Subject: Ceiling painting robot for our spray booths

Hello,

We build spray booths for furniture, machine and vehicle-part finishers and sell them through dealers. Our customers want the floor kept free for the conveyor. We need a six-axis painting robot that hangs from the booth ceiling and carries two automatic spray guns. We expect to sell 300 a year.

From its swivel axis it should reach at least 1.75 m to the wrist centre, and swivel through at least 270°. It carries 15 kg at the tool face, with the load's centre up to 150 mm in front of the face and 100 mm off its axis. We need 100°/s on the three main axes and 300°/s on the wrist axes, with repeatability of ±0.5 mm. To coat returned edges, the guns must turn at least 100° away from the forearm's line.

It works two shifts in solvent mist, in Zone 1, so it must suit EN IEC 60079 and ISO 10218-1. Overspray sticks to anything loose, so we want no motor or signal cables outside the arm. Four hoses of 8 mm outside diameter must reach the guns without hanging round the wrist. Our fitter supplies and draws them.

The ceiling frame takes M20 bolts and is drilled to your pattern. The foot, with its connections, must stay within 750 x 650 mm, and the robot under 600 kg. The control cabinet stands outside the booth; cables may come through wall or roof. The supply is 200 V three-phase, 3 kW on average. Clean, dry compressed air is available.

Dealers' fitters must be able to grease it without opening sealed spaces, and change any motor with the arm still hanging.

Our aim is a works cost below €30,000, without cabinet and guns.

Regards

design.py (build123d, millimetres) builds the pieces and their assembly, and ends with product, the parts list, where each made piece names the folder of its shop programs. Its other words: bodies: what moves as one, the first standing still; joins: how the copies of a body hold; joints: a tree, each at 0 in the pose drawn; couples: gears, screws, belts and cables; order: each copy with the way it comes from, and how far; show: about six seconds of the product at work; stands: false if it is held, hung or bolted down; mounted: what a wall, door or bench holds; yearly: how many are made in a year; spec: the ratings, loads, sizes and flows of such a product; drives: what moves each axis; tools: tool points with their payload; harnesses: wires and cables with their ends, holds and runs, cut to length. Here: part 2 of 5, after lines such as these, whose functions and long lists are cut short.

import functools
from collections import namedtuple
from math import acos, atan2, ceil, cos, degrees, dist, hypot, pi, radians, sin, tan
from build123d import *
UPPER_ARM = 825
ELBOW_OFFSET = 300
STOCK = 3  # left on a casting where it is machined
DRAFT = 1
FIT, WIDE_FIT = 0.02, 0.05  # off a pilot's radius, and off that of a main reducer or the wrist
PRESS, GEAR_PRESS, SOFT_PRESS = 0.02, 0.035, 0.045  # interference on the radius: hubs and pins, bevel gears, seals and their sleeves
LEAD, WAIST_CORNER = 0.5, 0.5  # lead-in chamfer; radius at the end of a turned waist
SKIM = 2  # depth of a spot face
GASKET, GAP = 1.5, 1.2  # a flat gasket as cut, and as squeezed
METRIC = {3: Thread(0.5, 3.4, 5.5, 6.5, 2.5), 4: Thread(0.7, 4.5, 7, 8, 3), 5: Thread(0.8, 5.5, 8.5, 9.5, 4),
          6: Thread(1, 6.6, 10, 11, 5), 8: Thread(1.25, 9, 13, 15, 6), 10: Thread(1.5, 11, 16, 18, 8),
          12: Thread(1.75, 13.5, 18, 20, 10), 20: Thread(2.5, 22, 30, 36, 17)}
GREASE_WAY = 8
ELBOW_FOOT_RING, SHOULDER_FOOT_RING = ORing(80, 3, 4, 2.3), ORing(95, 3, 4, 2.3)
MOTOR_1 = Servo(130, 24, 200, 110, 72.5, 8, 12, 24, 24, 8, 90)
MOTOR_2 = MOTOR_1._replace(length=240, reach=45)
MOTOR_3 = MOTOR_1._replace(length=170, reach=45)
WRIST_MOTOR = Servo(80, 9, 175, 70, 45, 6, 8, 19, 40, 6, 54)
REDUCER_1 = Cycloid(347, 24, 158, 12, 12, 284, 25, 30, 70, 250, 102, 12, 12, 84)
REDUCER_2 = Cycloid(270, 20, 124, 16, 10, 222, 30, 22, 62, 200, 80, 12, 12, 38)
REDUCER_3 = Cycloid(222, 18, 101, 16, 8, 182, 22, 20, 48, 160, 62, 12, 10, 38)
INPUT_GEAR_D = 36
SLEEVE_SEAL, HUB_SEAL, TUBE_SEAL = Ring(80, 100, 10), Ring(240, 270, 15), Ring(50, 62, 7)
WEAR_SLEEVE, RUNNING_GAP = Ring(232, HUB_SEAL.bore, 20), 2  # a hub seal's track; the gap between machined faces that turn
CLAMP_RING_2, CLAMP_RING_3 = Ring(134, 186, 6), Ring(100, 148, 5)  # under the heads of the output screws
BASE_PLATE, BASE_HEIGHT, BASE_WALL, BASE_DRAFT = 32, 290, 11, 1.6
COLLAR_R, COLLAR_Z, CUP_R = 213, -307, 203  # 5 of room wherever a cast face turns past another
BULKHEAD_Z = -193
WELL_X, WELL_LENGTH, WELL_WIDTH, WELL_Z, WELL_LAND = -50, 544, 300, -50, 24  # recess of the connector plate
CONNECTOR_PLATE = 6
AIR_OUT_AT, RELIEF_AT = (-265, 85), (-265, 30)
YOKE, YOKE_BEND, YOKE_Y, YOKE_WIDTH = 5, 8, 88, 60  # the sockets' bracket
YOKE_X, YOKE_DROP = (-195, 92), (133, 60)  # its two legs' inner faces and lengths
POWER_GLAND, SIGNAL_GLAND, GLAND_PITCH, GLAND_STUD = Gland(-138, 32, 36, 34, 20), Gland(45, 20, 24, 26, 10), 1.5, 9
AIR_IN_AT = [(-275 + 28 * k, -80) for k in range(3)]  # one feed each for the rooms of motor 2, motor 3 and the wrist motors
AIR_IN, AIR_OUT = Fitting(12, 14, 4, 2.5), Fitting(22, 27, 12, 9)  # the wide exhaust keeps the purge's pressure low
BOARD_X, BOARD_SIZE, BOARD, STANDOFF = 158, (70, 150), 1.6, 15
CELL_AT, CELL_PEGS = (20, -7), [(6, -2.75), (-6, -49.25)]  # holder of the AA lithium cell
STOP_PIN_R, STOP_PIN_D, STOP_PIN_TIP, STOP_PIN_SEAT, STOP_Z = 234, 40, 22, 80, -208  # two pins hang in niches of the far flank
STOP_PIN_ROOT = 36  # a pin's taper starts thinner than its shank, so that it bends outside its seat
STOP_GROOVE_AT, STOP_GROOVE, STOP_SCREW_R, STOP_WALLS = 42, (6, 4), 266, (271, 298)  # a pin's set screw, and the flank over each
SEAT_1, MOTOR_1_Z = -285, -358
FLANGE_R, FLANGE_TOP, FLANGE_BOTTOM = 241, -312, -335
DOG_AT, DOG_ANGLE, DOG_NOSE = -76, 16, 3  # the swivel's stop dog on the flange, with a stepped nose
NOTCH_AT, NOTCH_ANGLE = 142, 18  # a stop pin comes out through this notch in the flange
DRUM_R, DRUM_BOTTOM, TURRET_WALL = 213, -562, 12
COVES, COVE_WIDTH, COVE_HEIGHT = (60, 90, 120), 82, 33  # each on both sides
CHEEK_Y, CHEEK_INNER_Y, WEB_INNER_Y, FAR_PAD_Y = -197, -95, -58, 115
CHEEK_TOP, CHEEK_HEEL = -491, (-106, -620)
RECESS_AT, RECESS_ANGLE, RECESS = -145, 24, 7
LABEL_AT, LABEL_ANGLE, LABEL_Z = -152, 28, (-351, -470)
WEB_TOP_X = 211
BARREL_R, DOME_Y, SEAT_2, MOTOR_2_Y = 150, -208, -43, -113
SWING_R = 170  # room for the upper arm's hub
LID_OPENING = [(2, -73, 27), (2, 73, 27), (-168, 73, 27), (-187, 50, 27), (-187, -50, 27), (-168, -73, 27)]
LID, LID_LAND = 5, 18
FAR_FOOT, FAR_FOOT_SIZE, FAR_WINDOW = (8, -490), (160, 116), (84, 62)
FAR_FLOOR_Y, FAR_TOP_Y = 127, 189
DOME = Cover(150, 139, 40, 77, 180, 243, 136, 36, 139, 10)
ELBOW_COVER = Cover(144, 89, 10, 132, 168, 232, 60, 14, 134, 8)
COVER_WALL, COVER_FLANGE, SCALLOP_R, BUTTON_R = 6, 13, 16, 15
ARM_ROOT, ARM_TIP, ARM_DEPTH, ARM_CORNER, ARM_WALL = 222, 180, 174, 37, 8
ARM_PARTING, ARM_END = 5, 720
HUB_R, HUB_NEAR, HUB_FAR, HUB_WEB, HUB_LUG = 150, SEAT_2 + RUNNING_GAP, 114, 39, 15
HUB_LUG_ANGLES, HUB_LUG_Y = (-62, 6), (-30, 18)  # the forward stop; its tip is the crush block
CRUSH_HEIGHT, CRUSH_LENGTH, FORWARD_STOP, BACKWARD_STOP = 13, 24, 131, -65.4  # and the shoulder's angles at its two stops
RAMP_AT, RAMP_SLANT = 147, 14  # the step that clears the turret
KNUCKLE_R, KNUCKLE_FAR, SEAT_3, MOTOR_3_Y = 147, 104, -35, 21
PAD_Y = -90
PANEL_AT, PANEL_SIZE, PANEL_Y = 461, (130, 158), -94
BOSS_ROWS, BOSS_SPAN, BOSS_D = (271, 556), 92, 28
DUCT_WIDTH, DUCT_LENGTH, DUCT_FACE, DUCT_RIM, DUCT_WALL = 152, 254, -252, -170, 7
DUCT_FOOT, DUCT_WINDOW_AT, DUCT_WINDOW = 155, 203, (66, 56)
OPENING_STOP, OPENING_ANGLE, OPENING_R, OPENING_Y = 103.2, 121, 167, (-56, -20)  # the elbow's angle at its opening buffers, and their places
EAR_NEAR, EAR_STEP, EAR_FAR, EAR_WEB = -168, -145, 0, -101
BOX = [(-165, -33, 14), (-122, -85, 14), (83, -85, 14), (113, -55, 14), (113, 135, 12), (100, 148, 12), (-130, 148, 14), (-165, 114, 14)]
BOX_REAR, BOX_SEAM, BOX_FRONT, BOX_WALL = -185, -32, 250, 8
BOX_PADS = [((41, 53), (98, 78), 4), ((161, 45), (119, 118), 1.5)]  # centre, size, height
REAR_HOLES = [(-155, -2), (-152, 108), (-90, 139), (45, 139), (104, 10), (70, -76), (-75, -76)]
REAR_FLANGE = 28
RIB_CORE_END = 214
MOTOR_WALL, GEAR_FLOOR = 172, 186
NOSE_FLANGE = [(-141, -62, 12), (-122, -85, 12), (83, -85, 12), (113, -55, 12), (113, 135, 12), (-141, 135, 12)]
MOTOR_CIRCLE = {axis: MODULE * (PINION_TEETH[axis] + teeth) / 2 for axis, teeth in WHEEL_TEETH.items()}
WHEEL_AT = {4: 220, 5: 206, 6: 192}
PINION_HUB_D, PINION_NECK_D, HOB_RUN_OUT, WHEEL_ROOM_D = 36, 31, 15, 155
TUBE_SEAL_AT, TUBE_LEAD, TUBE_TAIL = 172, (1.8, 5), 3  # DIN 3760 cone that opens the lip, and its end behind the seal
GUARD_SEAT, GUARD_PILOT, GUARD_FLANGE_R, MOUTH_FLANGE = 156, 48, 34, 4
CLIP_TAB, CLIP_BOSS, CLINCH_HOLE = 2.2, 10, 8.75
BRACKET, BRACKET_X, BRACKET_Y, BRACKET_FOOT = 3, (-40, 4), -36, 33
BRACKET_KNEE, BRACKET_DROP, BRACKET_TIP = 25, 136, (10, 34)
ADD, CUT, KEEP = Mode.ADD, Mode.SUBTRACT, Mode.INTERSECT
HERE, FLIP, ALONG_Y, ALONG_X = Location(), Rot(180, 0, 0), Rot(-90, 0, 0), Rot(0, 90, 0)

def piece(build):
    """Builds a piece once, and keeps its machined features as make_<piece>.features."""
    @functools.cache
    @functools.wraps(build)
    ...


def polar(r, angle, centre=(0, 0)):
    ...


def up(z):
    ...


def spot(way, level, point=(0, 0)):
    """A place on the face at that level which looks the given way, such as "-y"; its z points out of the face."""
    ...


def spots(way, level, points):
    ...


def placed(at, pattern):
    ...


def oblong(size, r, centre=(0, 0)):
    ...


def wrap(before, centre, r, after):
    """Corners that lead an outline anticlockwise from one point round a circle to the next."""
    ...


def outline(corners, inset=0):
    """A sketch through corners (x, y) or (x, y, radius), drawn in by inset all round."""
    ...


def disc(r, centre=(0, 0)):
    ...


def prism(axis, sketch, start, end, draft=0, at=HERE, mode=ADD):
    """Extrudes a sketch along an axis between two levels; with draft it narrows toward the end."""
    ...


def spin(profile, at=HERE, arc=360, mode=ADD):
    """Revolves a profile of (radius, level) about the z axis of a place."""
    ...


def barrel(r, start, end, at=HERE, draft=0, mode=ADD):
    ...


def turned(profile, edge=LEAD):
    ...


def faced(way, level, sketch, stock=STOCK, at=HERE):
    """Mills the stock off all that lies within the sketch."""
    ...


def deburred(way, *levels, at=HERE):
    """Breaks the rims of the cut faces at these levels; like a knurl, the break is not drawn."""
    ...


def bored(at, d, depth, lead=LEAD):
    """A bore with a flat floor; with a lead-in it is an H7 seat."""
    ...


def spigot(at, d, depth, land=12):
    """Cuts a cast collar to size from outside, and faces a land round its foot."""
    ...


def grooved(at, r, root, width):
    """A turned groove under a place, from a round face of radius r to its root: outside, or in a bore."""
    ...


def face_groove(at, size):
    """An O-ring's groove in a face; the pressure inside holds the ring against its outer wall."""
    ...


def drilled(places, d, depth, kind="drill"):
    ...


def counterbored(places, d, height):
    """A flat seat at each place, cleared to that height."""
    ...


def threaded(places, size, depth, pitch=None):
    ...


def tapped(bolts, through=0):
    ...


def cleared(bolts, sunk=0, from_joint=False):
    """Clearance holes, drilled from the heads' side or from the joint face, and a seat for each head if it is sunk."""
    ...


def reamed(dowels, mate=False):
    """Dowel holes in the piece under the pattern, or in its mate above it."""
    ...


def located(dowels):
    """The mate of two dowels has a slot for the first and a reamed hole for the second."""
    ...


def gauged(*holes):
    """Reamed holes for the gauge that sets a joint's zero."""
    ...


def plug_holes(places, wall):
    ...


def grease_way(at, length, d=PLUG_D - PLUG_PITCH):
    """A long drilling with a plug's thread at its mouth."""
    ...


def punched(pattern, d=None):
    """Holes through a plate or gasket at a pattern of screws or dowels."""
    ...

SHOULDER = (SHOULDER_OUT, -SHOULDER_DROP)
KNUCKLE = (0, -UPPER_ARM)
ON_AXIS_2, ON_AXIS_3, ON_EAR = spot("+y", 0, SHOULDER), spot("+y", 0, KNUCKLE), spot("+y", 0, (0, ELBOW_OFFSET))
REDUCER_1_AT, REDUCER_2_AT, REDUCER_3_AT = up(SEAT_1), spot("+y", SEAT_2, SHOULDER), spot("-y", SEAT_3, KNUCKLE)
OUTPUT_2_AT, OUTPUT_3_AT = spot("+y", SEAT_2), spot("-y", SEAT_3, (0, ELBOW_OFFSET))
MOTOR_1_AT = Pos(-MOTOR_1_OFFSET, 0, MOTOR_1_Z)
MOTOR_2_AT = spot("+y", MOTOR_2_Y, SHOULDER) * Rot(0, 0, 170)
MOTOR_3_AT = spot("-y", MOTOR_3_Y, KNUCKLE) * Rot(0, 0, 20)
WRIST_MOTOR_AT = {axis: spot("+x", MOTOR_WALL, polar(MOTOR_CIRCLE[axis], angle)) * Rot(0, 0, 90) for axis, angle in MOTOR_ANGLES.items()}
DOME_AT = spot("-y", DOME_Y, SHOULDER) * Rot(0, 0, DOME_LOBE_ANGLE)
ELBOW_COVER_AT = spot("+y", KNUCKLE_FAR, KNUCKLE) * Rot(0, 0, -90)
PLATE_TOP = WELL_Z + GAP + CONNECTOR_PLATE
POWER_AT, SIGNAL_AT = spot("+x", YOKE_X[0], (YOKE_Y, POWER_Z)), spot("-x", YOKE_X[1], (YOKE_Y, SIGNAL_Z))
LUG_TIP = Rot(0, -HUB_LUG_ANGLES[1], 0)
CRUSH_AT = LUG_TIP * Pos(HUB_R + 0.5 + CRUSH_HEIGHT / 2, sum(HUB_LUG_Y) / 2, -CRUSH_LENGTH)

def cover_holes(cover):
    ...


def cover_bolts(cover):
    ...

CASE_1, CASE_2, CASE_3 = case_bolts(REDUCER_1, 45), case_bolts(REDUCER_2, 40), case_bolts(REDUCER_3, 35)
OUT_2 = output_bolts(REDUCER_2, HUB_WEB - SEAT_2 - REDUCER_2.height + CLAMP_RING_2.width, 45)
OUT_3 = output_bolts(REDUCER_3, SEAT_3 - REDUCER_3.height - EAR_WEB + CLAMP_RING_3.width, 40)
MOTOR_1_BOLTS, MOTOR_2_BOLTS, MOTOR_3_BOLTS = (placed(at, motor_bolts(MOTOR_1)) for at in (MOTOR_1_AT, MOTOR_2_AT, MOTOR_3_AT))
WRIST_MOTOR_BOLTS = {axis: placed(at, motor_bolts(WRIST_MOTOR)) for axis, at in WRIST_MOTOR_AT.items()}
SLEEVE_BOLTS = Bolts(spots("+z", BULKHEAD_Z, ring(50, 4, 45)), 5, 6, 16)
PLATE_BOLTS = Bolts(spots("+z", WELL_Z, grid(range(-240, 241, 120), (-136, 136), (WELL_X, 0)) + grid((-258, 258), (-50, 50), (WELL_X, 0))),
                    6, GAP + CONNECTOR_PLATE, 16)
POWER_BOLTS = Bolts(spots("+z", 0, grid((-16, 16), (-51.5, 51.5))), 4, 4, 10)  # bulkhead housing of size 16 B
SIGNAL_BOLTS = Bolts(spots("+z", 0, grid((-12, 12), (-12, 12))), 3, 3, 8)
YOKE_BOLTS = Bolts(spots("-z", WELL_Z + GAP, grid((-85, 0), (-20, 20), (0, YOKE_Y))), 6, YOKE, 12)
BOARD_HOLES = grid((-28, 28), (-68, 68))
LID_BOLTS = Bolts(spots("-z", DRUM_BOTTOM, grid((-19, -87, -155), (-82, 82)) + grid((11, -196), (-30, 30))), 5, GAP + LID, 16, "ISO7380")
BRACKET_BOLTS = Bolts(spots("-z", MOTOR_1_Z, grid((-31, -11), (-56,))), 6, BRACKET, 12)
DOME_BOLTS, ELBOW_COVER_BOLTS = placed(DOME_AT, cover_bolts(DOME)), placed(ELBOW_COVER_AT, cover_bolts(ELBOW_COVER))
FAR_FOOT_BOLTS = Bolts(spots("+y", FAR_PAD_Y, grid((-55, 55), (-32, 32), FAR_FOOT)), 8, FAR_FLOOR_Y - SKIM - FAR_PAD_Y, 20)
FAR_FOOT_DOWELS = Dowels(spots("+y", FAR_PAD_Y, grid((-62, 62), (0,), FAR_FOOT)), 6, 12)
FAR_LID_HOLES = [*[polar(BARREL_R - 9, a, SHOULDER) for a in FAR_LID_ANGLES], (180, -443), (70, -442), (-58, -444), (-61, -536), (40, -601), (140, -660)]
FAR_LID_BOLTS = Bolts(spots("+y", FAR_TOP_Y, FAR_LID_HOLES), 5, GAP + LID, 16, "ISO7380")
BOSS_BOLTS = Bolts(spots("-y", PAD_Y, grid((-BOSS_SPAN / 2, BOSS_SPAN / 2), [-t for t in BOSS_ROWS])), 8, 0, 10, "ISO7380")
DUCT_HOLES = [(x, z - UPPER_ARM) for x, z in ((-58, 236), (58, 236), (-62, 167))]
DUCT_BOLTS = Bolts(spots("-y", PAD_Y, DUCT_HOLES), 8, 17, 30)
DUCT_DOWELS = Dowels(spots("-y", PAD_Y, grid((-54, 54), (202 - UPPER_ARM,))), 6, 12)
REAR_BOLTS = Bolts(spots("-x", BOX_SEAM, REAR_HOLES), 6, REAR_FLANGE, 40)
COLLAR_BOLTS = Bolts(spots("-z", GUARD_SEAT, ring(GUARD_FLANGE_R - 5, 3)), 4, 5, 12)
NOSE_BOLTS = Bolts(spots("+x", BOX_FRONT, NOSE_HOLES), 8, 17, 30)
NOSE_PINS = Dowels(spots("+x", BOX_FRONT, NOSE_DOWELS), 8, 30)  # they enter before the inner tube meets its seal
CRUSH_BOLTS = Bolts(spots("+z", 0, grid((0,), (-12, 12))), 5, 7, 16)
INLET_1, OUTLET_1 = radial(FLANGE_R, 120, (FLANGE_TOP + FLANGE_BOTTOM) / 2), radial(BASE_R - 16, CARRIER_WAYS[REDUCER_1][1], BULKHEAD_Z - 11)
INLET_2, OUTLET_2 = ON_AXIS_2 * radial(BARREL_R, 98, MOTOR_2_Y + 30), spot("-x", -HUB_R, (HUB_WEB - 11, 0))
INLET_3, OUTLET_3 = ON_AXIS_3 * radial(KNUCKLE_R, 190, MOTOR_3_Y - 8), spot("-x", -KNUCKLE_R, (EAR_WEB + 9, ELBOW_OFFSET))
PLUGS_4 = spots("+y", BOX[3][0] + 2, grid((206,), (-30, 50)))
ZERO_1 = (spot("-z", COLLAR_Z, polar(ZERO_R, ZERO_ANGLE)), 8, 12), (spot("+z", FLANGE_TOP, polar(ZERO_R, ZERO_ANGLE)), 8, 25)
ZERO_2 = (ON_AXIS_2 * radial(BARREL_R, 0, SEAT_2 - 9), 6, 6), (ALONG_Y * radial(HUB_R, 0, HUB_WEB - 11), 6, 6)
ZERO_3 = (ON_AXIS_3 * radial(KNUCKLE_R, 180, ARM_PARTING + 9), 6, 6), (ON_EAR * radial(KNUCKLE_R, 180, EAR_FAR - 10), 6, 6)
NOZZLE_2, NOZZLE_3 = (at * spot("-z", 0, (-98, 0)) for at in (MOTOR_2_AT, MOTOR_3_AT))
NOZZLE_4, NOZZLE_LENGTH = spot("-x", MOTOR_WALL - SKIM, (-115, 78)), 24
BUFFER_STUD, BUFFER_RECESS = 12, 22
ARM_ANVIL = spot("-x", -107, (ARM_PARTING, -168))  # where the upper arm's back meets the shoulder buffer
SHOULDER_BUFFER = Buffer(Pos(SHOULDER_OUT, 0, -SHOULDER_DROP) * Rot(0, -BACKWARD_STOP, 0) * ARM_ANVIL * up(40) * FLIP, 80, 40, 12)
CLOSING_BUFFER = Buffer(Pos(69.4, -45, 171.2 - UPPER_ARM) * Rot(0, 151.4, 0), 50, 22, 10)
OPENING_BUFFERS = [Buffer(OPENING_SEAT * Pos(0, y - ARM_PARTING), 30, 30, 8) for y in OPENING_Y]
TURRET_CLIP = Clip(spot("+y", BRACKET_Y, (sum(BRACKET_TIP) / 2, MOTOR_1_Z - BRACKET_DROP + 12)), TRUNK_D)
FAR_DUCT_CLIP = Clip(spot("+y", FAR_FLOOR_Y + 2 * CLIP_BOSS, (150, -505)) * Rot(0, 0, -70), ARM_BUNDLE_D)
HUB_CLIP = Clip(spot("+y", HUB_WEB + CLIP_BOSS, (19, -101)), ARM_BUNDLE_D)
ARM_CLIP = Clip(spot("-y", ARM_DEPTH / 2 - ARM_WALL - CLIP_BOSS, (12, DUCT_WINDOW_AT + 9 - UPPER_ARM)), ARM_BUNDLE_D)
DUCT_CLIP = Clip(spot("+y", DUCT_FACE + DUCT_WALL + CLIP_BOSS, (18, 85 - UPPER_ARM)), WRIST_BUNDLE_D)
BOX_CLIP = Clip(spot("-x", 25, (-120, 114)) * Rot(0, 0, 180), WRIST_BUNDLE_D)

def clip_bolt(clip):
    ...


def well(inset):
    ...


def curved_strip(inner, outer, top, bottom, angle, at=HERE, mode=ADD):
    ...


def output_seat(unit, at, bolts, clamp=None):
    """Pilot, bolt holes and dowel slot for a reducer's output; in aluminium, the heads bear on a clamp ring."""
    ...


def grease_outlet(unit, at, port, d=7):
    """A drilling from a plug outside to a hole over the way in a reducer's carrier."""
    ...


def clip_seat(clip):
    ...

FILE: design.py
@piece
def make_connector_plate():
    with BuildPart() as plate:
        prism("z", well(2), WELL_Z + GAP, PLATE_TOP)
        punched(PLATE_BOLTS)
        tapped(YOKE_BOLTS, CONNECTOR_PLATE + 2)
        for gland in (POWER_GLAND, SIGNAL_GLAND):
            threaded([spot("+z", PLATE_TOP, (gland.x, YOKE_Y))], gland.thread, CONNECTOR_PLATE + 3, GLAND_PITCH)
        for points, size in ((AIR_IN_AT, AIR_IN), ([AIR_OUT_AT, RELIEF_AT], AIR_OUT)):
            threaded(spots("+z", PLATE_TOP, points), size.thread, CONNECTOR_PLATE + 3, 1)
    return plate.part


def yoke_slots():
    """Each supply cable slides along its slot as its plug goes in."""
    return [outline(oblong((gland.thread + 24, gland.thread + 4), gland.thread / 2 + 2, (gland.x + side * 10, YOKE_Y)))
            for gland, side in ((POWER_GLAND, 1), (SIGNAL_GLAND, -1))]


def socket_windows():
    return [(POWER_AT, outline(oblong((36, 82), 4))), (SIGNAL_AT, disc(11))]


@piece
def make_socket_bracket():
    """Hangs under the connector plate, and holds both sockets inside the purged room"""
    (rear, front), top = YOKE_X, WELL_Z + GAP
    long, short = (top - drop for drop in YOKE_DROP)
    with BuildPart() as bracket:
        section = [(rear - YOKE, long), (rear - YOKE, top, YOKE_BEND + YOKE), (front + YOKE, top, YOKE_BEND + YOKE), (front + YOKE, short),
                   (front, short), (front, top - YOKE, YOKE_BEND), (rear, top - YOKE, YOKE_BEND), (rear, long)]
        prism("y", outline(section), YOKE_Y - YOKE_WIDTH / 2, YOKE_Y + YOKE_WIDTH / 2)
        for slot in yoke_slots():
            prism("z", slot, top, top - YOKE, mode=CUT)
        for at, window in socket_windows():
            prism("z", window, 0, -YOKE, at=at, mode=CUT)
        punched(YOKE_BOLTS)
        for at, bolts in ((POWER_AT, POWER_BOLTS), (SIGNAL_AT, SIGNAL_BOLTS)):
            tapped(placed(at, bolts), YOKE + 2)
    return bracket.part


def gasket(axis, level, way, outer, inner, bolts):
    """A flat gasket on the face at that level, as cut; its cover squeezes it to GAP."""
    with BuildPart() as sheet:
        prism(axis, outer, level, level + way * GASKET)
        prism(axis, inner, level, level + way * GASKET, mode=CUT)
        punched(bolts)
    return sheet.part


@piece
def make_plate_gasket():
    return gasket("z", WELL_Z, 1, well(2), well(WELL_LAND), PLATE_BOLTS)


@piece
def make_cable_sleeve():
    """Lines the bore of reducer 1, and runs in the seal of the turret's deck"""
    r, top, end = SLEEVE_SEAL.bore / 2, BULKHEAD_Z + SLEEVE_BOLTS.grip, MOTOR_1_Z + 3
    with BuildPart() as sleeve:
        turned([(r - 5, end), (r, end), (r, BULKHEAD_Z - 18), (r + 1 - FIT, BULKHEAD_Z - 15), (r + 1 - FIT, BULKHEAD_Z),
                (57, BULKHEAD_Z), (57, top), (r - 5, top)], 1.5)
        cleared(SLEEVE_BOLTS)
    return sleeve.part


@piece
def make_encoder_board():
    with BuildPart() as board:
        with BuildSketch():
            Rectangle(*BOARD_SIZE)
            with Locations(*BOARD_HOLES):
                Circle(1.6, mode=CUT)
            with Locations(*[(CELL_AT[0] + x, CELL_AT[1] + y) for x, y in CELL_PEGS]):
                Circle(1.32, mode=CUT)
        extrude(amount=BOARD)
    return board.part


# ================================================================ scalloped motor covers
def lobe(cover, inset=0):
    """The plan of a cover's lobe, which houses the motor's plugs."""
    return (disc(cover.lobe_r - inset) & outline(oblong((300, cover.lobe_w - 2 * inset), 0, (150, 0)))).face()


def cover_shell(cover, inset, start):
    r, top, slope = cover.r - inset, cover.side + cover.crown - inset, tan(radians(DRAFT))
    shoulder, far, high = r - cover.side * slope, cover.lobe_r - inset, cover.lobe_h - inset
    bevel = cover.bevel - inset / 2
    with BuildPart() as shell:
        root = r - high * slope
        blend = [(0, high)] if inset else [(root + 2, high, 7), (root - 4, high + 6), (0, high + 6)]
        spin([(0, start), (far, start), (far - (high - bevel) * slope, high - bevel, 6), (far - bevel, high, 6), *blend])
        prism("z", outline(oblong((300, cover.lobe_w - 2 * inset), 0, (170, 0))), start, top, DRAFT, mode=KEEP)
        with BuildSketch(Plane.XZ.rotated((0, 0, 180))):
            with BuildLine():
                Polyline((cover.flat_r, top), (0, top), (0, start), (r - start * slope, start), (shoulder, cover.side))
                Bezier((shoulder, cover.side), (shoulder - 1, top), (cover.flat_r, top), weights=[1, 0.7, 1])
            make_face()
        revolve(axis=Axis.Z)
        if not inset:
            barrel(BUTTON_R, top, top - 1.5, draft=10, mode=CUT)
        for x, y in cover_holes(cover):
            out = 1 + 5 / hypot(x, y)
            barrel(SCALLOP_R + inset, start if inset else COVER_FLANGE + 1, top + 1, Pos(x * out, y * out), -DRAFT, CUT)
    return shell.part


@functools.cache
def cover_outside(cover):
    return cover_shell(cover, 0, GAP - STOCK)


@functools.cache
def cover_room(cover):
    return cover_shell(cover, COVER_WALL, GAP - STOCK - 1)


def motor_cover(cover):
    with BuildPart() as cap:
        add(cover_outside(cover))
        add(cover_room(cover), mode=CUT)
        faced("-z", GAP, disc(cover.lobe_r + 100))
        cleared(cover_bolts(cover), SKIM, from_joint=True)
    return cap.part


def cover_gasket(cover):
    with BuildPart() as sheet:
        with BuildSketch():
            add([disc(cover.r), lobe(cover)])
            add([disc(cover.bolt_r - 9), lobe(cover, 21)], mode=CUT)
        extrude(amount=GASKET)
        punched(cover_bolts(cover))
    return sheet.part


@piece
def make_shoulder_dome():
    return motor_cover(DOME)


@piece
def make_elbow_cover():
    return motor_cover(ELBOW_COVER)


@piece
def make_dome_gasket():
    return cover_gasket(DOME)


@piece
def make_elbow_gasket():
    return cover_gasket(ELBOW_COVER)


# ================================================================ turret
def turret_drum(inset, top, bottom, far):
    """The drum, flattened on both sides and cut away where the upper arm swings."""
    with BuildPart() as drum:
        barrel(DRUM_R - inset, top, bottom)
        near = [(CHEEK_Y, CHEEK_TOP), (-250, CHEEK_TOP + 30), (-250, -700), (CHEEK_Y, -700)]
        prism("x", outline(near, -inset), -250, 250, mode=CUT)
        prism("x", outline([(far, inset - 422, 8), (250, inset - 385), (250, -700), (far, -700)]), -250, 250, mode=CUT)
        curved_strip(DRUM_R - RECESS - inset, DRUM_R + 5, CHEEK_TOP + inset, -700, RECESS_ANGLE + inset / 2, Rot(0, 0, RECESS_AT), CUT)
        swing = [(22, DRUM_BOTTOM - STOCK), (250, -476), (250, -700), (22, -700)]
        prism("y", outline(swing, -inset), CHEEK_INNER_Y - inset, 250, mode=CUT)
        barrel(SWING_R + inset, CHEEK_INNER_Y - inset, 250, ON_AXIS_2, mode=CUT)
    return drum.part


def turret_cheek(inset):
    """The box beam and web that carry the barrel, on the near side of the drum."""
    top = FLANGE_TOP if not inset else MOTOR_1_Z + inset - 2
    brow = (WEB_TOP_X + (FLANGE_TOP - top) * 1.1, top)
    upper, lower = (polar(BARREL_R - 0.5, a, SHOULDER) for a in (48, 252))
    with BuildPart() as cheek:
        side = [(0, top), brow, upper, lower, (*CHEEK_HEEL, 35), (-230, -550), (-230, CHEEK_TOP - 10), (90, CHEEK_TOP - 10)]
        prism("y", outline(side, inset), CHEEK_Y + inset, CHEEK_INNER_Y - inset)
        rim = cheek.faces().sort_by(Axis.Y)[0].edges()
        fillet([e for e in rim if e.center().Z < -560 and e.center().X < 200 or e.center().X > 250 and e.center().Z > -500], 20 - inset)
        prism("y", outline([(60, top), brow, upper, SHOULDER, (60, -470)], inset), CHEEK_INNER_Y - inset, WEB_INNER_Y - inset)
        r = DRUM_R - inset
        prism("z", outline([(500, -r), (500, r), (-r, r, r), (-r, -r, r)]), 0, -800, mode=KEEP)
        curved_strip(r - RECESS, DRUM_R + 5, CHEEK_TOP + inset, -700, RECESS_ANGLE + inset / 2, Rot(0, 0, RECESS_AT), CUT)
    return cheek.part


@functools.cache
def turret_cove():
    """A gusset between the flange and the drum."""
    half, low = COVE_WIDTH / 2, FLANGE_BOTTOM - COVE_HEIGHT
    with BuildPart() as cove:
        spin([(DRUM_R - 5, FLANGE_BOTTOM), (FLANGE_R - 2, FLANGE_BOTTOM), (DRUM_R + 8, FLANGE_BOTTOM - 12, 20), (DRUM_R + 2, low), (DRUM_R - 5, low)])
        prism("z", outline([(DRUM_R - 12, -half - 2), (FLANGE_R, 8 - half), (FLANGE_R, half - 8), (DRUM_R - 12, half + 2)]), 0, low - 1, mode=KEEP)
    return cove.part


@functools.cache
def turret_outside():
    with BuildPart() as turret:
        seat = REDUCER_1.flange_d / 2 + 1.5
        spin([(0, SEAT_1 + STOCK), (seat, SEAT_1 + STOCK), (seat, FLANGE_TOP), (FLANGE_R, FLANGE_TOP), (FLANGE_R, FLANGE_BOTTOM), (0, FLANGE_BOTTOM)])
        add(turret_drum(0, FLANGE_BOTTOM, DRUM_BOTTOM - STOCK, FAR_PAD_Y + STOCK))
        add(turret_cheek(0))
        add([Rot(0, 0, side * angle) * turret_cove() for angle in COVES for side in (-1, 1)])
        curved_strip(DRUM_R - 2, DRUM_R + 1.5, *LABEL_Z, LABEL_ANGLE, Rot(0, 0, LABEL_AT))  # pad for the rating plate
        curved_strip(COLLAR_R + 4, FLANGE_R, -BASE_HEIGHT - 3, FLANGE_TOP, DOG_ANGLE, Rot(0, 0, DOG_AT))
        curved_strip(COLLAR_R + 4, FLANGE_R - 2, -BASE_HEIGHT - 3, FLANGE_TOP, DOG_ANGLE, Rot(0, 0, DOG_AT - DOG_NOSE))
        curved_strip(DRUM_R + 1, FLANGE_R + 1, FLANGE_TOP, FLANGE_BOTTOM, NOTCH_ANGLE, Rot(0, 0, NOTCH_AT), CUT)
        anvil = FORWARD_STOP + HUB_LUG_ANGLES[1]  # meets the upper arm's crush block
        curved_strip(HUB_R + 3, SWING_R + 5, HUB_LUG_Y[0] - 2, HUB_LUG_Y[1] + 2, 16, ON_AXIS_2 * Rot(0, 0, -anvil - 8))
        barrel(BARREL_R, DOME_Y - STOCK, SEAT_2 + STOCK, ON_AXIS_2)
        prism("z", lobe(DOME), -40, STOCK, at=DOME_AT)
        barrel(SHOULDER_BUFFER.d / 2 + 5, 0, BUFFER_RECESS + 6, SHOULDER_BUFFER.at, -12, CUT)  # room for it to bulge
    return turret.part


def gear_room(unit, at):
    """The cored room for a reducer's pilot and first gear stage."""
    r, floor = unit.body_d / 2 - STOCK, -unit.pilot - unit.gears
    spin([(0, STOCK + 1), (r, STOCK + 1), (r, floor, 3), (0, floor)], at)


def motor_room(at, r, depth, nozzle):
    """The cored room round a motor on a joint's axis, with raised seats for it and for the nozzle."""
    pilot = MOTOR_1.pilot / 2 - STOCK
    spin([(0, 25), (pilot, 25), (pilot, -STOCK), (88, -STOCK), (92, 2), (r, 2, 8), (r, -depth - STOCK - 1), (0, -depth - STOCK - 1)], at)
    barrel(9, STOCK, -3, nozzle, -10, CUT)


def buffer_boss(buffer, r):
    """Backs a buffer inside the wall, and keeps its thread blind."""
    barrel(r, -BUFFER_STUD - 13, 0, buffer.at, -10, CUT)


def buffer_hole(buffer):
    threaded([buffer.at * up(0.5)], buffer.stud, BUFFER_STUD + 3.5)


def nozzle_hole(at):
    threaded([at], 5, 8)


@functools.cache
def turret_room():
    """One chamber for motors 1 and 2 and the harness, and the two gear rooms"""
    with BuildPart() as room:
        add(turret_drum(TURRET_WALL, MOTOR_1_Z + 2, DRUM_BOTTOM + 18, FAR_PAD_Y - 17))
        add(turret_cheek(TURRET_WALL))
        barrel(BARREL_R - 6, DOME_Y, 0, ON_AXIS_2, mode=CUT)
        prism("z", lobe(DOME, -2), -22, 0, at=DOME_AT, mode=CUT)
        prism("z", outline(LID_OPENING, 3), MOTOR_1_Z + 3, MOTOR_1_Z - STOCK, mode=CUT)
        rim = SHOULDER_BUFFER.d / 2 + TURRET_WALL
        spin([(0, -BUFFER_STUD - 15), (16, -BUFFER_STUD - 15), (rim, -TURRET_WALL, 8), (rim + 10, BUFFER_RECESS), (0, BUFFER_RECESS)], SHOULDER_BUFFER.at, mode=CUT)
        prism("z", outline(LID_OPENING), DRUM_BOTTOM + 20, DRUM_BOTTOM - STOCK - 1)
        gear_room(REDUCER_1, REDUCER_1_AT)
        gear_room(REDUCER_2, REDUCER_2_AT)
        motor_room(MOTOR_2_AT, DOME.bolt_r - 11, MOTOR_2_Y - DOME_Y, NOZZLE_2)
        barrel(MOTOR_1.pilot / 2 - STOCK, -STOCK - 1, 10, MOTOR_1_AT)
        barrel(INPUT_GEAR_D / 2 + 3, 0, 25, MOTOR_1_AT)
        barrel(SLEEVE_SEAL.bore / 2 + 3, MOTOR_1_Z - STOCK - 1, MOTOR_1_Z + 25)
        prism("z", outline(oblong((62, 110), 20, (184, 0))), -45, STOCK + 1, at=DOME_AT)
        prism("y", outline(oblong(FAR_WINDOW, 22, FAR_FOOT)), FAR_PAD_Y - 20, FAR_PAD_Y + STOCK + 1)
    return room.part


def case_seat(unit, at, bolts):
    faced("+z", 0, disc(unit.flange_d / 2 + 24), at=at)
    bored(at, unit.body_d, unit.pilot + 1, 2 * LEAD)
    tapped(placed(at, bolts))


@piece
def make_turret():
    floor = SEAT_1 - REDUCER_1.pilot - REDUCER_1.gears
    with BuildPart() as turret:
        add(turret_outside())
        add(turret_room(), mode=CUT)
        case_seat(REDUCER_1, REDUCER_1_AT, CASE_1)
        bored(up(floor), SLEEVE_SEAL.outer, SLEEVE_SEAL.width)
        faced("-z", DRUM_BOTTOM, outline([(-280, CHEEK_INNER_Y + 1), (100, CHEEK_INNER_Y + 1), (100, 190), (-280, 190)]))
        faced("-z", MOTOR_1_Z, outline(LID_OPENING, 1))
        bored(MOTOR_1_AT * FLIP, MOTOR_1.pilot, 7)
        case_seat(REDUCER_2, REDUCER_2_AT, CASE_2)
        faced("+y", FAR_PAD_Y, outline([(-260, -429), (215, -429), (215, -650), (-260, -650)]))
        faced("+z", 0, outline([(-215, -215), (100, -215), (275, -105), (275, 105), (100, 215), (-215, 215)]), at=DOME_AT)
        faced("-z", 0, disc(110), at=MOTOR_2_AT)
        bored(MOTOR_2_AT * FLIP, MOTOR_2.pilot, 7)
        for bolts in (MOTOR_1_BOLTS, MOTOR_2_BOLTS):
            tapped(bolts, floor - MOTOR_1_Z + 3)
        for bolts in (LID_BOLTS, BRACKET_BOLTS, DOME_BOLTS, FAR_FOOT_BOLTS):
            tapped(bolts)
        reamed(FAR_FOOT_DOWELS)
        buffer_hole(SHOULDER_BUFFER)
        nozzle_hole(NOZZLE_2)
        grease_way(INLET_1, FLANGE_R - REDUCER_1.body_d / 2 + STOCK + 1)
        grease_way(INLET_2, BARREL_R - REDUCER_2.body_d / 2 + STOCK + 1)
        gauged(ZERO_1[1], ZERO_2[0])
        deburred("+z", 0, at=DOME_AT)
        deburred("-z", DRUM_BOTTOM)
        deburred("+y", SEAT_2)
    return turret.part


@piece
def make_stop_pin():
    """Soft, and tapered so that it yields along its length: an overrun at full speed bends its tip aside, and its shank stays straight.
    It is seen in its niche, and drops out through the notch in the turret's flange once its set screw is undone"""
    r, tip, length, (width, depth) = STOP_PIN_D / 2 - WIDE_FIT, STOP_PIN_TIP / 2, STOP_Z - COLLAR_Z, STOP_GROOVE
    with BuildPart() as pin:
        turned([(0, -STOP_PIN_SEAT), (r, -STOP_PIN_SEAT), (r, 0), (STOP_PIN_ROOT / 2, 2, 3), (tip, length - 16), (tip, length), (0, length)], 2 * LEAD)
        grooved(spot("-z", -STOP_GROOVE_AT - width / 2), r, STOP_PIN_D / 2 - depth, width)
    return pin.part


@piece
def make_turret_lid():
    with BuildPart() as lid:
        prism("z", outline(LID_OPENING, -LID_LAND), DRUM_BOTTOM - GAP, DRUM_BOTTOM - GAP - LID)
        punched(LID_BOLTS)
    return lid.part


@piece
def make_lid_gasket():
    return gasket("z", DRUM_BOTTOM, -1, outline(LID_OPENING, -LID_LAND), outline(LID_OPENING), LID_BOLTS)


def bracket_leg():
    """Corners of the leg, as x and drop; it leans away from the socket of motor 1."""
    (left, right), (heel, toe) = BRACKET_X, BRACKET_TIP
    return [(right, BRACKET_KNEE), (toe, BRACKET_DROP - BRACKET_KNEE), (toe, BRACKET_DROP), (heel, BRACKET_DROP), (left, BRACKET_KNEE)]


@piece
def make_clip_bracket():
    """Hangs from the turret's deck and clamps the harness far under the sleeve, so that 370 of it lie along the axis"""
    top, low, toe = MOTOR_1_Z, MOTOR_1_Z - BRACKET_DROP, BRACKET_Y - BRACKET_FOOT
    with BuildPart() as bracket:
        prism("x", outline([(toe, top), (BRACKET_Y, top, 2 * BRACKET), (BRACKET_Y, low), (BRACKET_Y - BRACKET, low),
                            (BRACKET_Y - BRACKET, top - BRACKET, BRACKET), (toe, top - BRACKET)]), BRACKET_X[0], BRACKET_TIP[1])
        prism("y", outline([*[(x, top) for x in BRACKET_X], *[(x, top - drop) for x, drop in bracket_leg()]]), toe, BRACKET_Y, mode=KEEP)
        punched(BRACKET_BOLTS)
        punched(clip_bolt(TURRET_CLIP), CLINCH_HOLE)
    return bracket.part


# ================================================================ shoulder duct, on the far side
def far_duct_plan(inset=0):
    (_, low, _), (_, high, _), (rear, _, _), _ = oblong(FAR_FOOT_SIZE, 0, FAR_FOOT)
    return outline([(rear, high, 18), (rear, low, 18), *wrap((rear, low), SHOULDER, BARREL_R, (rear, high))], inset)


FAR_BACK = HUB_FAR + RUNNING_GAP + STOCK  # the duct's cast back, clear of the hub

SPIGOT_BORE = WEAR_SLEEVE.bore / 2 - 8
FAR_TIP, DUCT_TIP = HUB_FAR + RUNNING_GAP - WEAR_SLEEVE.width, DUCT_RIM + WEAR_SLEEVE.width  # ends of the two ducts' spigots


@functools.cache
def far_duct_outside():
    with BuildPart() as duct:
        prism("y", far_duct_plan(), FAR_BACK, FAR_TOP_Y + STOCK, DRAFT)
        prism("y", outline(oblong(FAR_FOOT_SIZE, 18, FAR_FOOT), 3), FAR_BACK, FAR_PAD_Y - STOCK, DRAFT)
        barrel(WEAR_SLEEVE.bore / 2 + STOCK, FAR_BACK, FAR_TIP - STOCK, ON_AXIS_2, DRAFT)
    return duct.part


@functools.cache
def far_duct_room():
    with BuildPart() as room:
        prism("y", far_duct_plan(DUCT_WALL + 1), FAR_TOP_Y + STOCK + 1, FAR_FLOOR_Y, DRAFT)
        for at in spots("+y", 0, FAR_LID_HOLES):
            barrel(8, FAR_FLOOR_Y - 1, FAR_TOP_Y + STOCK + 2, at, DRAFT, CUT)
        barrel(11, SKIM, -3 * CLIP_BOSS, FAR_DUCT_CLIP.at, draft=-3, mode=CUT)
        spin([(0, 90), (SPIGOT_BORE, 90), (SPIGOT_BORE, FAR_FLOOR_Y - 5, 8), (SPIGOT_BORE + 7, FAR_FLOOR_Y + 2), (0, FAR_FLOOR_Y + 2)], ON_AXIS_2)
        prism("y", outline(oblong(FAR_WINDOW, 22, FAR_FOOT)), FAR_PAD_Y - 5, FAR_FLOOR_Y + 1)
    return room.part


@piece
def make_shoulder_duct():
    with BuildPart() as duct:
        add(far_duct_outside())
        add(far_duct_room(), mode=CUT)
        faced("+y", FAR_TOP_Y, far_duct_plan(-70))
        tapped(FAR_LID_BOLTS)
        cleared(FAR_FOOT_BOLTS, SKIM + 1)
        clip_seat(FAR_DUCT_CLIP)
        faced("-y", FAR_PAD_Y, outline(oblong(FAR_FOOT_SIZE, 18, FAR_FOOT), -60))
        face_groove(spot("-y", FAR_PAD_Y, FAR_FOOT), SHOULDER_FOOT_RING)
        faced("-y", FAR_TIP, disc(BARREL_R + 40, SHOULDER))
        spigot(spot("-y", FAR_TIP, SHOULDER), WEAR_SLEEVE.bore, WEAR_SLEEVE.width)
        located(FAR_FOOT_DOWELS)
        deburred("+y", FAR_TOP_Y)
    return duct.part


SLEEVE_LEAD = (1.5, 5)  # the cone that opens a hub seal's lip


@piece
def make_wear_sleeve():
    """A hub seal's hardened and plunge-ground track, shrunk on to a duct's spigot"""
    bore, r, rear = WEAR_SLEEVE.bore / 2 - SOFT_PRESS, WEAR_SLEEVE.outer / 2, -WEAR_SLEEVE.width
    with BuildPart() as sleeve:
        turned([(bore, rear), (r, rear), (r, -SLEEVE_LEAD[1]), (r - SLEEVE_LEAD[0], 0), (bore, 0)])
    return sleeve.part


@piece
def make_duct_lid():
    with BuildPart() as lid:
        prism("y", far_duct_plan(1), FAR_TOP_Y + GAP, FAR_TOP_Y + GAP + LID)
        punched(FAR_LID_BOLTS)
        deburred("+y", FAR_TOP_Y + GAP + LID)
        deburred("-y", FAR_TOP_Y + GAP)
    return lid.part


def bossed(sketch, points, r):
    """An opening less the bosses that stand round its rim."""
    return sketch.cut(*[disc(r, p) for p in points]).face()


@piece
def make_duct_lid_gasket():
    return gasket("y", FAR_TOP_Y, 1, far_duct_plan(1), bossed(far_duct_plan(DUCT_WALL + 1), FAR_LID_HOLES, 7), FAR_LID_BOLTS)


# ================================================================ upper arm
def arm_beam(inset):
    """The tapered box, stepped back at the shoulder for the turret and at the elbow for the ear and its rib."""
    with BuildPart() as beam:
        sections = []
        for level, width in ((-40, ARM_ROOT), (-ARM_END, ARM_TIP)):
            half = [(width / 2 - 2, -ARM_DEPTH / 2, ARM_CORNER), (width / 2, ARM_PARTING, 0), (width / 2 - 2, ARM_DEPTH / 2, ARM_CORNER)]
            sections.append(up(level) * outline(half + [(-x, y, r) for x, y, r in reversed(half)], inset))
        loft(sections, ruled=True)
        ramp = [(HUB_NEAR + 1, 100), (HUB_NEAR + 1, -RAMP_AT - 8, 25), (-ARM_DEPTH / 2 + 7, -RAMP_AT - 36, 14),
                (-ARM_DEPTH / 2 - 7, -RAMP_AT - 62), (-120, -RAMP_AT - 62), (-120, 100)]
        prism("x", outline(ramp, -inset), -200, 200, at=Rot(0, -RAMP_SLANT, 0), mode=CUT)
        barrel(KNUCKLE_R + 4 + inset, ARM_PARTING + inset, -100, ON_AXIS_3, -DRAFT, CUT)
        notch = [(20, 143 - UPPER_ARM), (130, 203 - UPPER_ARM), (130, -UPPER_ARM), (20, -UPPER_ARM)]
        for corner in (notch, [KNUCKLE, polar(250, OPENING_ANGLE, KNUCKLE), polar(250, OPENING_ANGLE + 50, KNUCKLE)]):
            prism("y", outline(corner, -inset - 2), -100, ARM_PARTING + inset, DRAFT, mode=CUT)
    return beam.part


def duct_foot(inset=0):
    """The near duct's seat on the arm; its corner is cut for the elbow housing's rib."""
    half, low, high = DUCT_WIDTH / 2 - 4, DUCT_FOOT - UPPER_ARM, DUCT_LENGTH - UPPER_ARM
    return outline([(-half, low, 6), (34, low, 6), (half, low + 21, 6), (half, high - 8, 10), (0, high, 60), (-half, high - 8, 10)], inset)


def duct_window():
    return outline(oblong(DUCT_WINDOW, 18, (0, DUCT_WINDOW_AT - UPPER_ARM)))


def panel_plan(inset=0):
    return outline(oblong(PANEL_SIZE, 25, (0, -PANEL_AT)), inset)


def hub_lug():
    """The rib of the forward stop, rounded and blended into the hub; it ends square under the crush block."""
    (near, far), (tail, tip), top, foot = HUB_LUG_Y, HUB_LUG_ANGLES, HUB_R + HUB_LUG, HUB_R - 1.5
    with BuildPart() as lug:
        spin([(foot - 2, near - 9), (foot, near - 9), (foot, near - 3, 6), (top, near - 2, 4), (top, far + 2, 4), (foot, far + 3, 6), (foot, far + 9),
              (foot - 2, far + 9)], LUG_TIP * ALONG_Y, tip - tail)
        for end in (near - 10, far + 10):
            prism("y", outline(oblong((80, 2 * CRUSH_LENGTH), 0, (HUB_R, 0))), ARM_PARTING, end, -DRAFT, LUG_TIP, CUT)
    return lug.part


@functools.cache
def upper_arm_outside():
    with BuildPart() as arm:
        add(arm_beam(0))
        for end in (HUB_NEAR - STOCK, HUB_FAR + STOCK):
            barrel(HUB_R, ARM_PARTING, end, ALONG_Y, DRAFT)
        add(hub_lug())
        barrel(KNUCKLE_R, ARM_PARTING, KNUCKLE_FAR + STOCK, ON_AXIS_3, DRAFT)
        barrel(REDUCER_3.flange_d / 2 + 3, ARM_PARTING, SEAT_3 - STOCK, ON_AXIS_3, DRAFT)
        gusset = [(40, 212 - UPPER_ARM), (96, 212 - UPPER_ARM, 8), (141, 38 - UPPER_ARM), (40, 38 - UPPER_ARM)]
        prism("y", outline(gusset), ARM_PARTING, 73, DRAFT)
        heel = [*[polar(OPENING_R + r, OPENING_ANGLE, KNUCKLE) for r in (-14, 17)], (-85, 200 - UPPER_ARM), (-62, 148 - UPPER_ARM)]
        prism("y", outline(heel), ARM_PARTING, OPENING_Y[0] - 18, DRAFT)  # seat of the opening buffers
        prism("z", lobe(ELBOW_COVER, -1), -45, STOCK, DRAFT, ELBOW_COVER_AT)
        prism("y", panel_plan(-3), PAD_Y + 12, PANEL_Y, 10)
        for pad in (duct_foot(-0.5), *[disc(BOSS_D / 2, (at.position.X, at.position.Z)) for at in BOSS_BOLTS.spots]):
            prism("y", pad, PAD_Y + 14, PAD_Y - STOCK, DRAFT)
    return arm.part


@functools.cache
def upper_arm_room():
    """Cup over reducer 2, cable chamber, hollow beam, and the rooms of motor 3 and its gears"""
    roof, chamber, cup = SEAT_2 + REDUCER_2.height - 5, HUB_SEAL.outer / 2 - STOCK, REDUCER_2.flange_d / 2 + 4
    with BuildPart() as room:
        add(arm_beam(ARM_WALL))
        barrel(HUB_R - 1, -100, HUB_WEB + SKIM, ALONG_Y, mode=CUT)
        barrel(KNUCKLE_R - 10, -100, MOTOR_3_Y + 2, ON_AXIS_3, mode=CUT)
        prism("y", panel_plan(ARM_WALL), PAD_Y + 20, PANEL_Y + ARM_WALL, 10)
        prism("y", duct_foot(-2), PAD_Y, PAD_Y + 22, mode=CUT)
        for buffer in (CLOSING_BUFFER, *OPENING_BUFFERS):
            buffer_boss(buffer, buffer.d / 2 - 1)
        barrel(66, 0, -2 * ARM_WALL - 2, ARM_ANVIL, 30, CUT)  # backs the wall that meets the shoulder buffer
        for at in BOSS_BOLTS.spots:
            barrel(BOSS_D / 2 - 3, 0, -20, at, 3, CUT)
        spin([(0, HUB_NEAR - STOCK - 1), (cup, HUB_NEAR - STOCK - 1), (cup, roof, 8), (40, roof), (40, HUB_WEB + SKIM), (chamber, HUB_WEB + SKIM),
              (chamber, HUB_FAR + STOCK + 1), (0, HUB_FAR + STOCK + 1)], ALONG_Y)
        gear_room(REDUCER_3, REDUCER_3_AT)
        motor_room(MOTOR_3_AT, ELBOW_COVER.bolt_r - 9, KNUCKLE_FAR - MOTOR_3_Y, NOZZLE_3)
        barrel(8.5, -2, -62, Pos(0, 2, 0) * INLET_3, mode=CUT)  # rib over the grease inlet
        for clip, r in ((HUB_CLIP, 8), (ARM_CLIP, 11)):
            barrel(r, SKIM, -CLIP_BOSS - 1, clip.at, draft=-3, mode=CUT)
        prism("z", outline(oblong((104, 112), 20, (147, 0))), -45, STOCK + 1, at=ELBOW_COVER_AT)
        prism("y", duct_window(), PAD_Y + 30, PAD_Y - STOCK - 1)
    return room.part


@piece
def make_upper_arm():
    with BuildPart() as arm:
        add(upper_arm_outside())
        add(upper_arm_room(), mode=CUT)
        faced("+y", HUB_FAR, disc(HUB_R + 60))
        bored(spot("+y", HUB_FAR), HUB_SEAL.outer, HUB_SEAL.width, 2 * LEAD)
        clip_seat(HUB_CLIP)
        faced("+z", 0, disc(ELBOW_COVER.lobe_r + 60), at=ELBOW_COVER_AT)
        faced("-z", 0, disc(110), at=MOTOR_3_AT)
        bored(MOTOR_3_AT * FLIP, MOTOR_3.pilot, 7)
        nozzle_hole(NOZZLE_3)
        faced("-y", HUB_NEAR, disc(HUB_R + 1))
        output_seat(REDUCER_2, OUTPUT_2_AT, OUT_2, CLAMP_RING_2)
        grease_outlet(REDUCER_2, OUTPUT_2_AT, OUTLET_2)
        tapped(placed(CRUSH_AT, CRUSH_BOLTS))
        case_seat(REDUCER_3, REDUCER_3_AT, CASE_3)
        inlet = KNUCKLE_R - REDUCER_3.out_d / 2
        grease_way(INLET_3, inlet, 5)
        drilled([Pos((INLET_3 * up(-inlet)).position) * spot("-y", -GREASE_WAY)], GREASE_WAY, GREASE_WAY + 1)
        for side in (-1, 1):
            faced("-y", PAD_Y, outline(oblong((300, 200), 1, (0, side * (PANEL_SIZE[1] / 2 + 101.5) - PANEL_AT))))
        clip_seat(ARM_CLIP)
        tapped(MOTOR_3_BOLTS, 17)
        for bolts in (ELBOW_COVER_BOLTS, BOSS_BOLTS, DUCT_BOLTS):
            tapped(bolts)
        reamed(DUCT_DOWELS)
        for buffer in (CLOSING_BUFFER, *OPENING_BUFFERS):
            buffer_hole(buffer)
        gauged(ZERO_2[1], ZERO_3[0])
        deburred("+y", HUB_FAR, KNUCKLE_FAR)
        deburred("-y", HUB_NEAR, PAD_Y)
    return arm.part


@piece
def make_crush_block():
    """Soft tip of the forward stop. It bears the drive's peak torque, 36 kN; an overrun at full speed, 440 J, upsets it by 8
    at under 75 kN, which the cast rib behind it bears. It is then renewed from outside"""
    with BuildPart() as block:
        with BuildSketch():
            Rectangle(CRUSH_HEIGHT, HUB_LUG_Y[1] - HUB_LUG_Y[0])
        extrude(amount=CRUSH_LENGTH)
        cleared(CRUSH_BOLTS, CRUSH_LENGTH - CRUSH_BOLTS.grip)
    return block.part


def clamp_ring(size, unit):
    """Hard plate that spreads the output screws' preload to under 80 MPa on the aluminium"""
    with BuildPart() as plate:
        with BuildSketch():
            Circle(size.outer / 2)
            Circle(size.bore / 2, mode=CUT)
            with PolarLocations(unit.out_r, unit.outs, 180 / unit.outs):
                Circle(METRIC[unit.out_bolt].clear / 2, mode=CUT)
        extrude(amount=size.width)
    return plate.part


@piece
def make_shoulder_clamp_ring():
    return clamp_ring(CLAMP_RING_2, REDUCER_2)


@piece
def make_elbow_clamp_ring():
    return clamp_ring(CLAMP_RING_3, REDUCER_3)


# ================================================================ elbow duct, on the near side
def duct_plan(inset=0):
    half, high = DUCT_WIDTH / 2, DUCT_LENGTH - UPPER_ARM
    return outline([(half, high - 10, 10), (0, high, 150), (-half, high - 10, 10), (-half, -half - UPPER_ARM, half), (half, -half - UPPER_ARM, half)], inset)


def elbow_duct_shell(inset, foot):
    with BuildPart() as shell:
        prism("y", duct_plan(inset), foot, DUCT_FACE + inset, DRAFT)
        low = DUCT_FOOT - UPPER_ARM
        under = [(-120, low), (34, low), (120, low + 47), (120, low - 300), (-120, low - 300)]
        prism("y", outline(under, -inset), 0, DUCT_RIM - inset, mode=CUT)
        rim = [(KNUCKLE_R, DUCT_RIM), (KNUCKLE_R - 0.2, DUCT_RIM - 5)] if not inset else [(KNUCKLE_R - 1.7 * inset, DUCT_RIM - inset, 3)]
        spin([(0, DUCT_RIM - inset), *rim, (DUCT_WIDTH / 2 - 2 - inset / 2, DUCT_FACE + inset), (0, DUCT_FACE + inset)], ON_AXIS_3)
        for x, z in DUCT_HOLES:
            seat = foot + 1 if inset else PAD_Y - DUCT_BOLTS.grip - 1
            barrel(SCALLOP_R + inset, seat, DUCT_FACE - 1, spot("+y", 0, (x * 1.12, z)), -DRAFT, CUT)
    return shell.part


@functools.cache
def elbow_duct_outside():
    with BuildPart() as duct:
        add(elbow_duct_shell(0, PAD_Y + STOCK))
        barrel(KNUCKLE_R, DUCT_RIM, DUCT_RIM + STOCK, ON_AXIS_3, DRAFT)
        barrel(WEAR_SLEEVE.bore / 2 + STOCK, DUCT_RIM, DUCT_TIP + STOCK, ON_AXIS_3, DRAFT)
    return duct.part


@functools.cache
def elbow_duct_room():
    with BuildPart() as room:
        add(elbow_duct_shell(DUCT_WALL, PAD_Y - 14))
        barrel(SPIGOT_BORE, DUCT_RIM - DUCT_WALL - 1, DUCT_TIP + STOCK + 1, ON_AXIS_3)
        prism("y", duct_window(), PAD_Y - 20, PAD_Y + STOCK)
        barrel(11, SKIM, -CLIP_BOSS - 1, DUCT_CLIP.at, draft=-3, mode=CUT)
    return room.part


@piece
def make_elbow_duct():
    with BuildPart() as duct:
        add(elbow_duct_outside())
        add(elbow_duct_room(), mode=CUT)
        faced("+y", PAD_Y, duct_foot(-70))
        face_groove(spot("+y", PAD_Y, (0, DUCT_WINDOW_AT - UPPER_ARM)), ELBOW_FOOT_RING)
        faced("+y", DUCT_TIP, disc(KNUCKLE_R, KNUCKLE))
        spigot(spot("+y", DUCT_TIP, KNUCKLE), WEAR_SLEEVE.bore, WEAR_SLEEVE.width, KNUCKLE_R + 2 - WEAR_SLEEVE.bore / 2)
        clip_seat(DUCT_CLIP)
        located(DUCT_DOWELS)
        cleared(DUCT_BOLTS, SKIM, from_joint=True)
        deburred("+y", PAD_Y, DUCT_RIM)
    return duct.part


# ================================================================ elbow housing, rear cover and nose
OPENING_LUG = up(ELBOW_OFFSET) * Rot(0, -OPENING_ANGLE - OPENING_STOP, 0)


def elbow_rib(inset):
    """The hollow rib from the ear to the front of the box, with its slanted near facet and rounded top."""
    (top_y, top_z, _), (side_y, side_z, _) = BOX[-2:]
    ridge = (-105, side_z + (-105 - side_y) * (top_z - side_z) / (top_y - side_y))
    with BuildPart() as rib:
        prism("y", outline([(40, 100), (265, 100), (150, 256), (145, 302), (40, 302)], inset), side_y + 6, 0)
        prism("x", outline([(side_y, side_z), ridge, (ridge[0], 293, 30), (-25, 293, 30), (-25, side_z)], inset), 0, 300, mode=KEEP)
        split(bisect_by=Plane((174, side_y, side_z), z_dir=(0.70, -0.53, 0.475)).offset(-inset), keep=Keep.BOTTOM)
        split(bisect_by=Plane.YZ.offset(RIB_CORE_END if inset else BOX_FRONT - 10), keep=Keep.BOTTOM)
        if inset:  # the core runs on into the toe, over the gear room's roof
            prism("x", outline(BOX), MOTOR_WALL - 8, BOX_FRONT, mode=CUT)
    return rib.part


def neck_plan(inset=0):
    return outline(oblong((124, 116), 26, (34, -64)), inset)


def motor_box(inset, start, end):
    """The box, with its roof bevelled down to the nose."""
    roof = [(BOX_FRONT - 50, BOX[5][1] + 6), (BOX_FRONT + 10, NOSE_FLANGE[4][1] - 3), (BOX_FRONT + 10, 200), (BOX_FRONT - 50, 200)]
    with BuildPart() as box:
        prism("x", outline(BOX, inset), start, end)
        prism("y", outline(roof, -inset), -200, 200, mode=CUT)
    return box.part


@functools.cache
def elbow_housing_outside():
    with BuildPart() as housing:
        add(motor_box(0, BOX_SEAM - STOCK, BOX_FRONT + STOCK))
        spin([(0, EAR_FAR), (KNUCKLE_R, EAR_FAR, 2), (KNUCKLE_R, EAR_STEP), (KNUCKLE_R - 1.5, EAR_STEP - 1.5),
              (KNUCKLE_R - 1.5, EAR_NEAR - STOCK), (0, EAR_NEAR - STOCK)], ON_EAR)
        prism("z", neck_plan(), 140, 200, 6)
        prism("z", outline(oblong((140, 132), 40, (43, -73))), 138, 175, 30)  # blend at the neck's foot
        face = OPENING_BUFFERS[0].height
        lug = [(KNUCKLE_R - 9, face), (OPENING_R + 12, face, 2), polar(KNUCKLE_R - 1, 45)]  # meets the opening buffers
        prism("y", outline(lug), OPENING_Y[0] - 18, OPENING_Y[1] + 17, at=OPENING_LUG)
        add(elbow_rib(0))
        for centre, size, height in BOX_PADS:
            prism("y", outline(oblong(size, 5, centre)), BOX[0][0] + 1, BOX[0][0] - height, 10)
        for at in PLUGS_4:
            barrel(13, -4, SKIM, at, 10)
    return housing.part


@functools.cache
def elbow_housing_room():
    """Cup over reducer 3, cable chamber and neck, motor room and gear room"""
    roof, chamber = SEAT_3 - REDUCER_3.height + 5, HUB_SEAL.outer / 2 - STOCK
    with BuildPart() as room:
        prism("z", neck_plan(BOX_WALL), 130, 190)
        add(elbow_rib(BOX_WALL))
        barrel(KNUCKLE_R - 2, EAR_FAR, roof + 6, ON_EAR, mode=CUT)
        barrel(120, EAR_FAR, EAR_WEB - SKIM, ON_EAR, mode=CUT)  # the web on the reducer's output stays whole
        prism("x", outline(BOX, BOX_WALL), BOX_SEAM - STOCK - 1, MOTOR_WALL - SKIM)
        for at in REAR_BOLTS.spots:
            spin([(0, 5), (8, 5), (8, -22), (0, -34)], at, mode=CUT)
        barrel(GUARD_FLANGE_R + 2, MOTOR_WALL, GUARD_SEAT - SKIM, ALONG_X, 2, CUT)
        prism("x", outline(NOSE_FLANGE, 9), GEAR_FLOOR, BOX_FRONT + STOCK + 1)
        prism("x", outline(oblong((WRIST_MOTOR.pilot + 3, 84), 6, (-MOTOR_CIRCLE[4], 0))), GEAR_FLOOR, BOX_FRONT + STOCK + 1)  # room to bore motor 4's seat
        add(motor_box(BOX_WALL, GEAR_FLOOR, BOX_FRONT - 14))
        for at in NOSE_BOLTS.spots + NOSE_PINS.spots:
            spin([(0, 5), (10, 5), (10, -24, 4), (0, -24)], at, mode=CUT)
        barrel(GUARD_PILOT / 2 - STOCK, GUARD_SEAT - SKIM - 1, GEAR_FLOOR + 1, ALONG_X)
        for at in WRIST_MOTOR_AT.values():
            barrel(WRIST_MOTOR.pilot / 2 - STOCK, -5, 20, at)
        spin([(0, EAR_FAR + 1), (136, EAR_FAR + 1), (136, roof + 14, 6), (96, roof + 14), (96, roof), (26, roof), (26, EAR_WEB - SKIM),
              (104, EAR_WEB - SKIM, 10), (104, roof + 6, 4), (136, roof + 6, 4), (136, EAR_STEP + 2), (chamber, EAR_STEP - 2),
              (chamber, EAR_NEAR - STOCK - 1), (0, EAR_NEAR - STOCK - 1)], ON_EAR)
        prism("x", outline(oblong((34, 22), 8, (EAR_WEB + 15.5, ELBOW_OFFSET))), -98, 7 - KNUCKLE_R, mode=CUT)  # carries the grease outlet
        prism("z", outline(oblong((50, 20), 9, (15, 0))), SKIM, -16, at=BOX_CLIP.at * Rot(0, 0, 45), mode=CUT)  # lug of the cable clip
    return room.part


@piece
def make_elbow_housing():
    with BuildPart() as housing:
        add(elbow_housing_outside())
        add(elbow_housing_room(), mode=CUT)
        faced("-x", BOX_SEAM, outline([(-230, -150), (180, -150), (180, 151), (-230, 151)]))
        tapped(REAR_BOLTS)
        nozzle_hole(NOZZLE_4)
        faced("+x", BOX_FRONT, outline(BOX, -70))
        for axis, at in WRIST_MOTOR_AT.items():
            faced("-z", 0, outline(oblong((WRIST_MOTOR.frame + 8,) * 2, 22)), SKIM, at)
            bored(at * up(GEAR_FLOOR - MOTOR_WALL), WRIST_MOTOR.pilot, GEAR_FLOOR - MOTOR_WALL + 1, 0.1)
            threaded([s * up(MOTOR_WALL - GEAR_FLOOR) * FLIP for s in WRIST_MOTOR_BOLTS[axis].spots], WRIST_MOTOR.bolt, 16)
        bored(spot("+x", BOX_FRONT), WHEEL_ROOM_D, BOX_FRONT - WHEEL_AT[4] + 4, 0)
        bored(spot("+x", GEAR_FLOOR), 74, GEAR_FLOOR - TUBE_SEAL_AT - TUBE_SEAL.width, 0)
        bored(spot("+x", TUBE_SEAL_AT + TUBE_SEAL.width), TUBE_SEAL.outer, TUBE_SEAL.width)
        bored(spot("+x", TUBE_SEAL_AT), TUBE_SEAL.bore + 5, TUBE_TAIL + 2, 0)
        bored(spot("-x", GUARD_SEAT - SKIM), 2 * GUARD_FLANGE_R + 5, SKIM, 0)
        bored(spot("-x", GUARD_SEAT), GUARD_PILOT, 12, 2 * LEAD)
        tapped(placed(ALONG_X, COLLAR_BOLTS))
        tapped(NOSE_BOLTS)
        reamed(NOSE_PINS)
        faced("-y", EAR_NEAR, disc(KNUCKLE_R + 30, (0, ELBOW_OFFSET)))
        bored(spot("-y", EAR_NEAR, (0, ELBOW_OFFSET)), HUB_SEAL.outer, HUB_SEAL.width, 2 * LEAD)
        clip_seat(BOX_CLIP)
        counterbored(PLUGS_4, 18, SKIM + 1)
        plug_holes(PLUGS_4, BOX_WALL + 2)
        output_seat(REDUCER_3, OUTPUT_3_AT, OUT_3, CLAMP_RING_3)
        grease_outlet(REDUCER_3, OUTPUT_3_AT, OUTLET_3)
        gauged(ZERO_3[1])
        deburred("-x", BOX_SEAM)
        deburred("+x", BOX_FRONT)
        deburred("-y", EAR_NEAR)
    return housing.part


def rear_cover_shell(inset, start):
    with BuildPart() as shell:
        prism("x", outline(BOX, inset), start, BOX_REAR + inset, DRAFT)
        fillet(shell.faces().sort_by(Axis.X)[0].edges(), 2.5 if inset else 7)
        for y, z in REAR_HOLES:  # long recesses for the screws
            seat = start + 1 if inset else BOX_SEAM - REAR_FLANGE - 1
            out = 1 + 4 / hypot(y, z)
            barrel(12 + inset, seat, BOX_REAR - 1, spot("+x", 0, (y * out, z * out)), -DRAFT, CUT)
    return shell.part


@functools.cache
def rear_cover_outside():
    return rear_cover_shell(0, BOX_SEAM - GAP + STOCK)
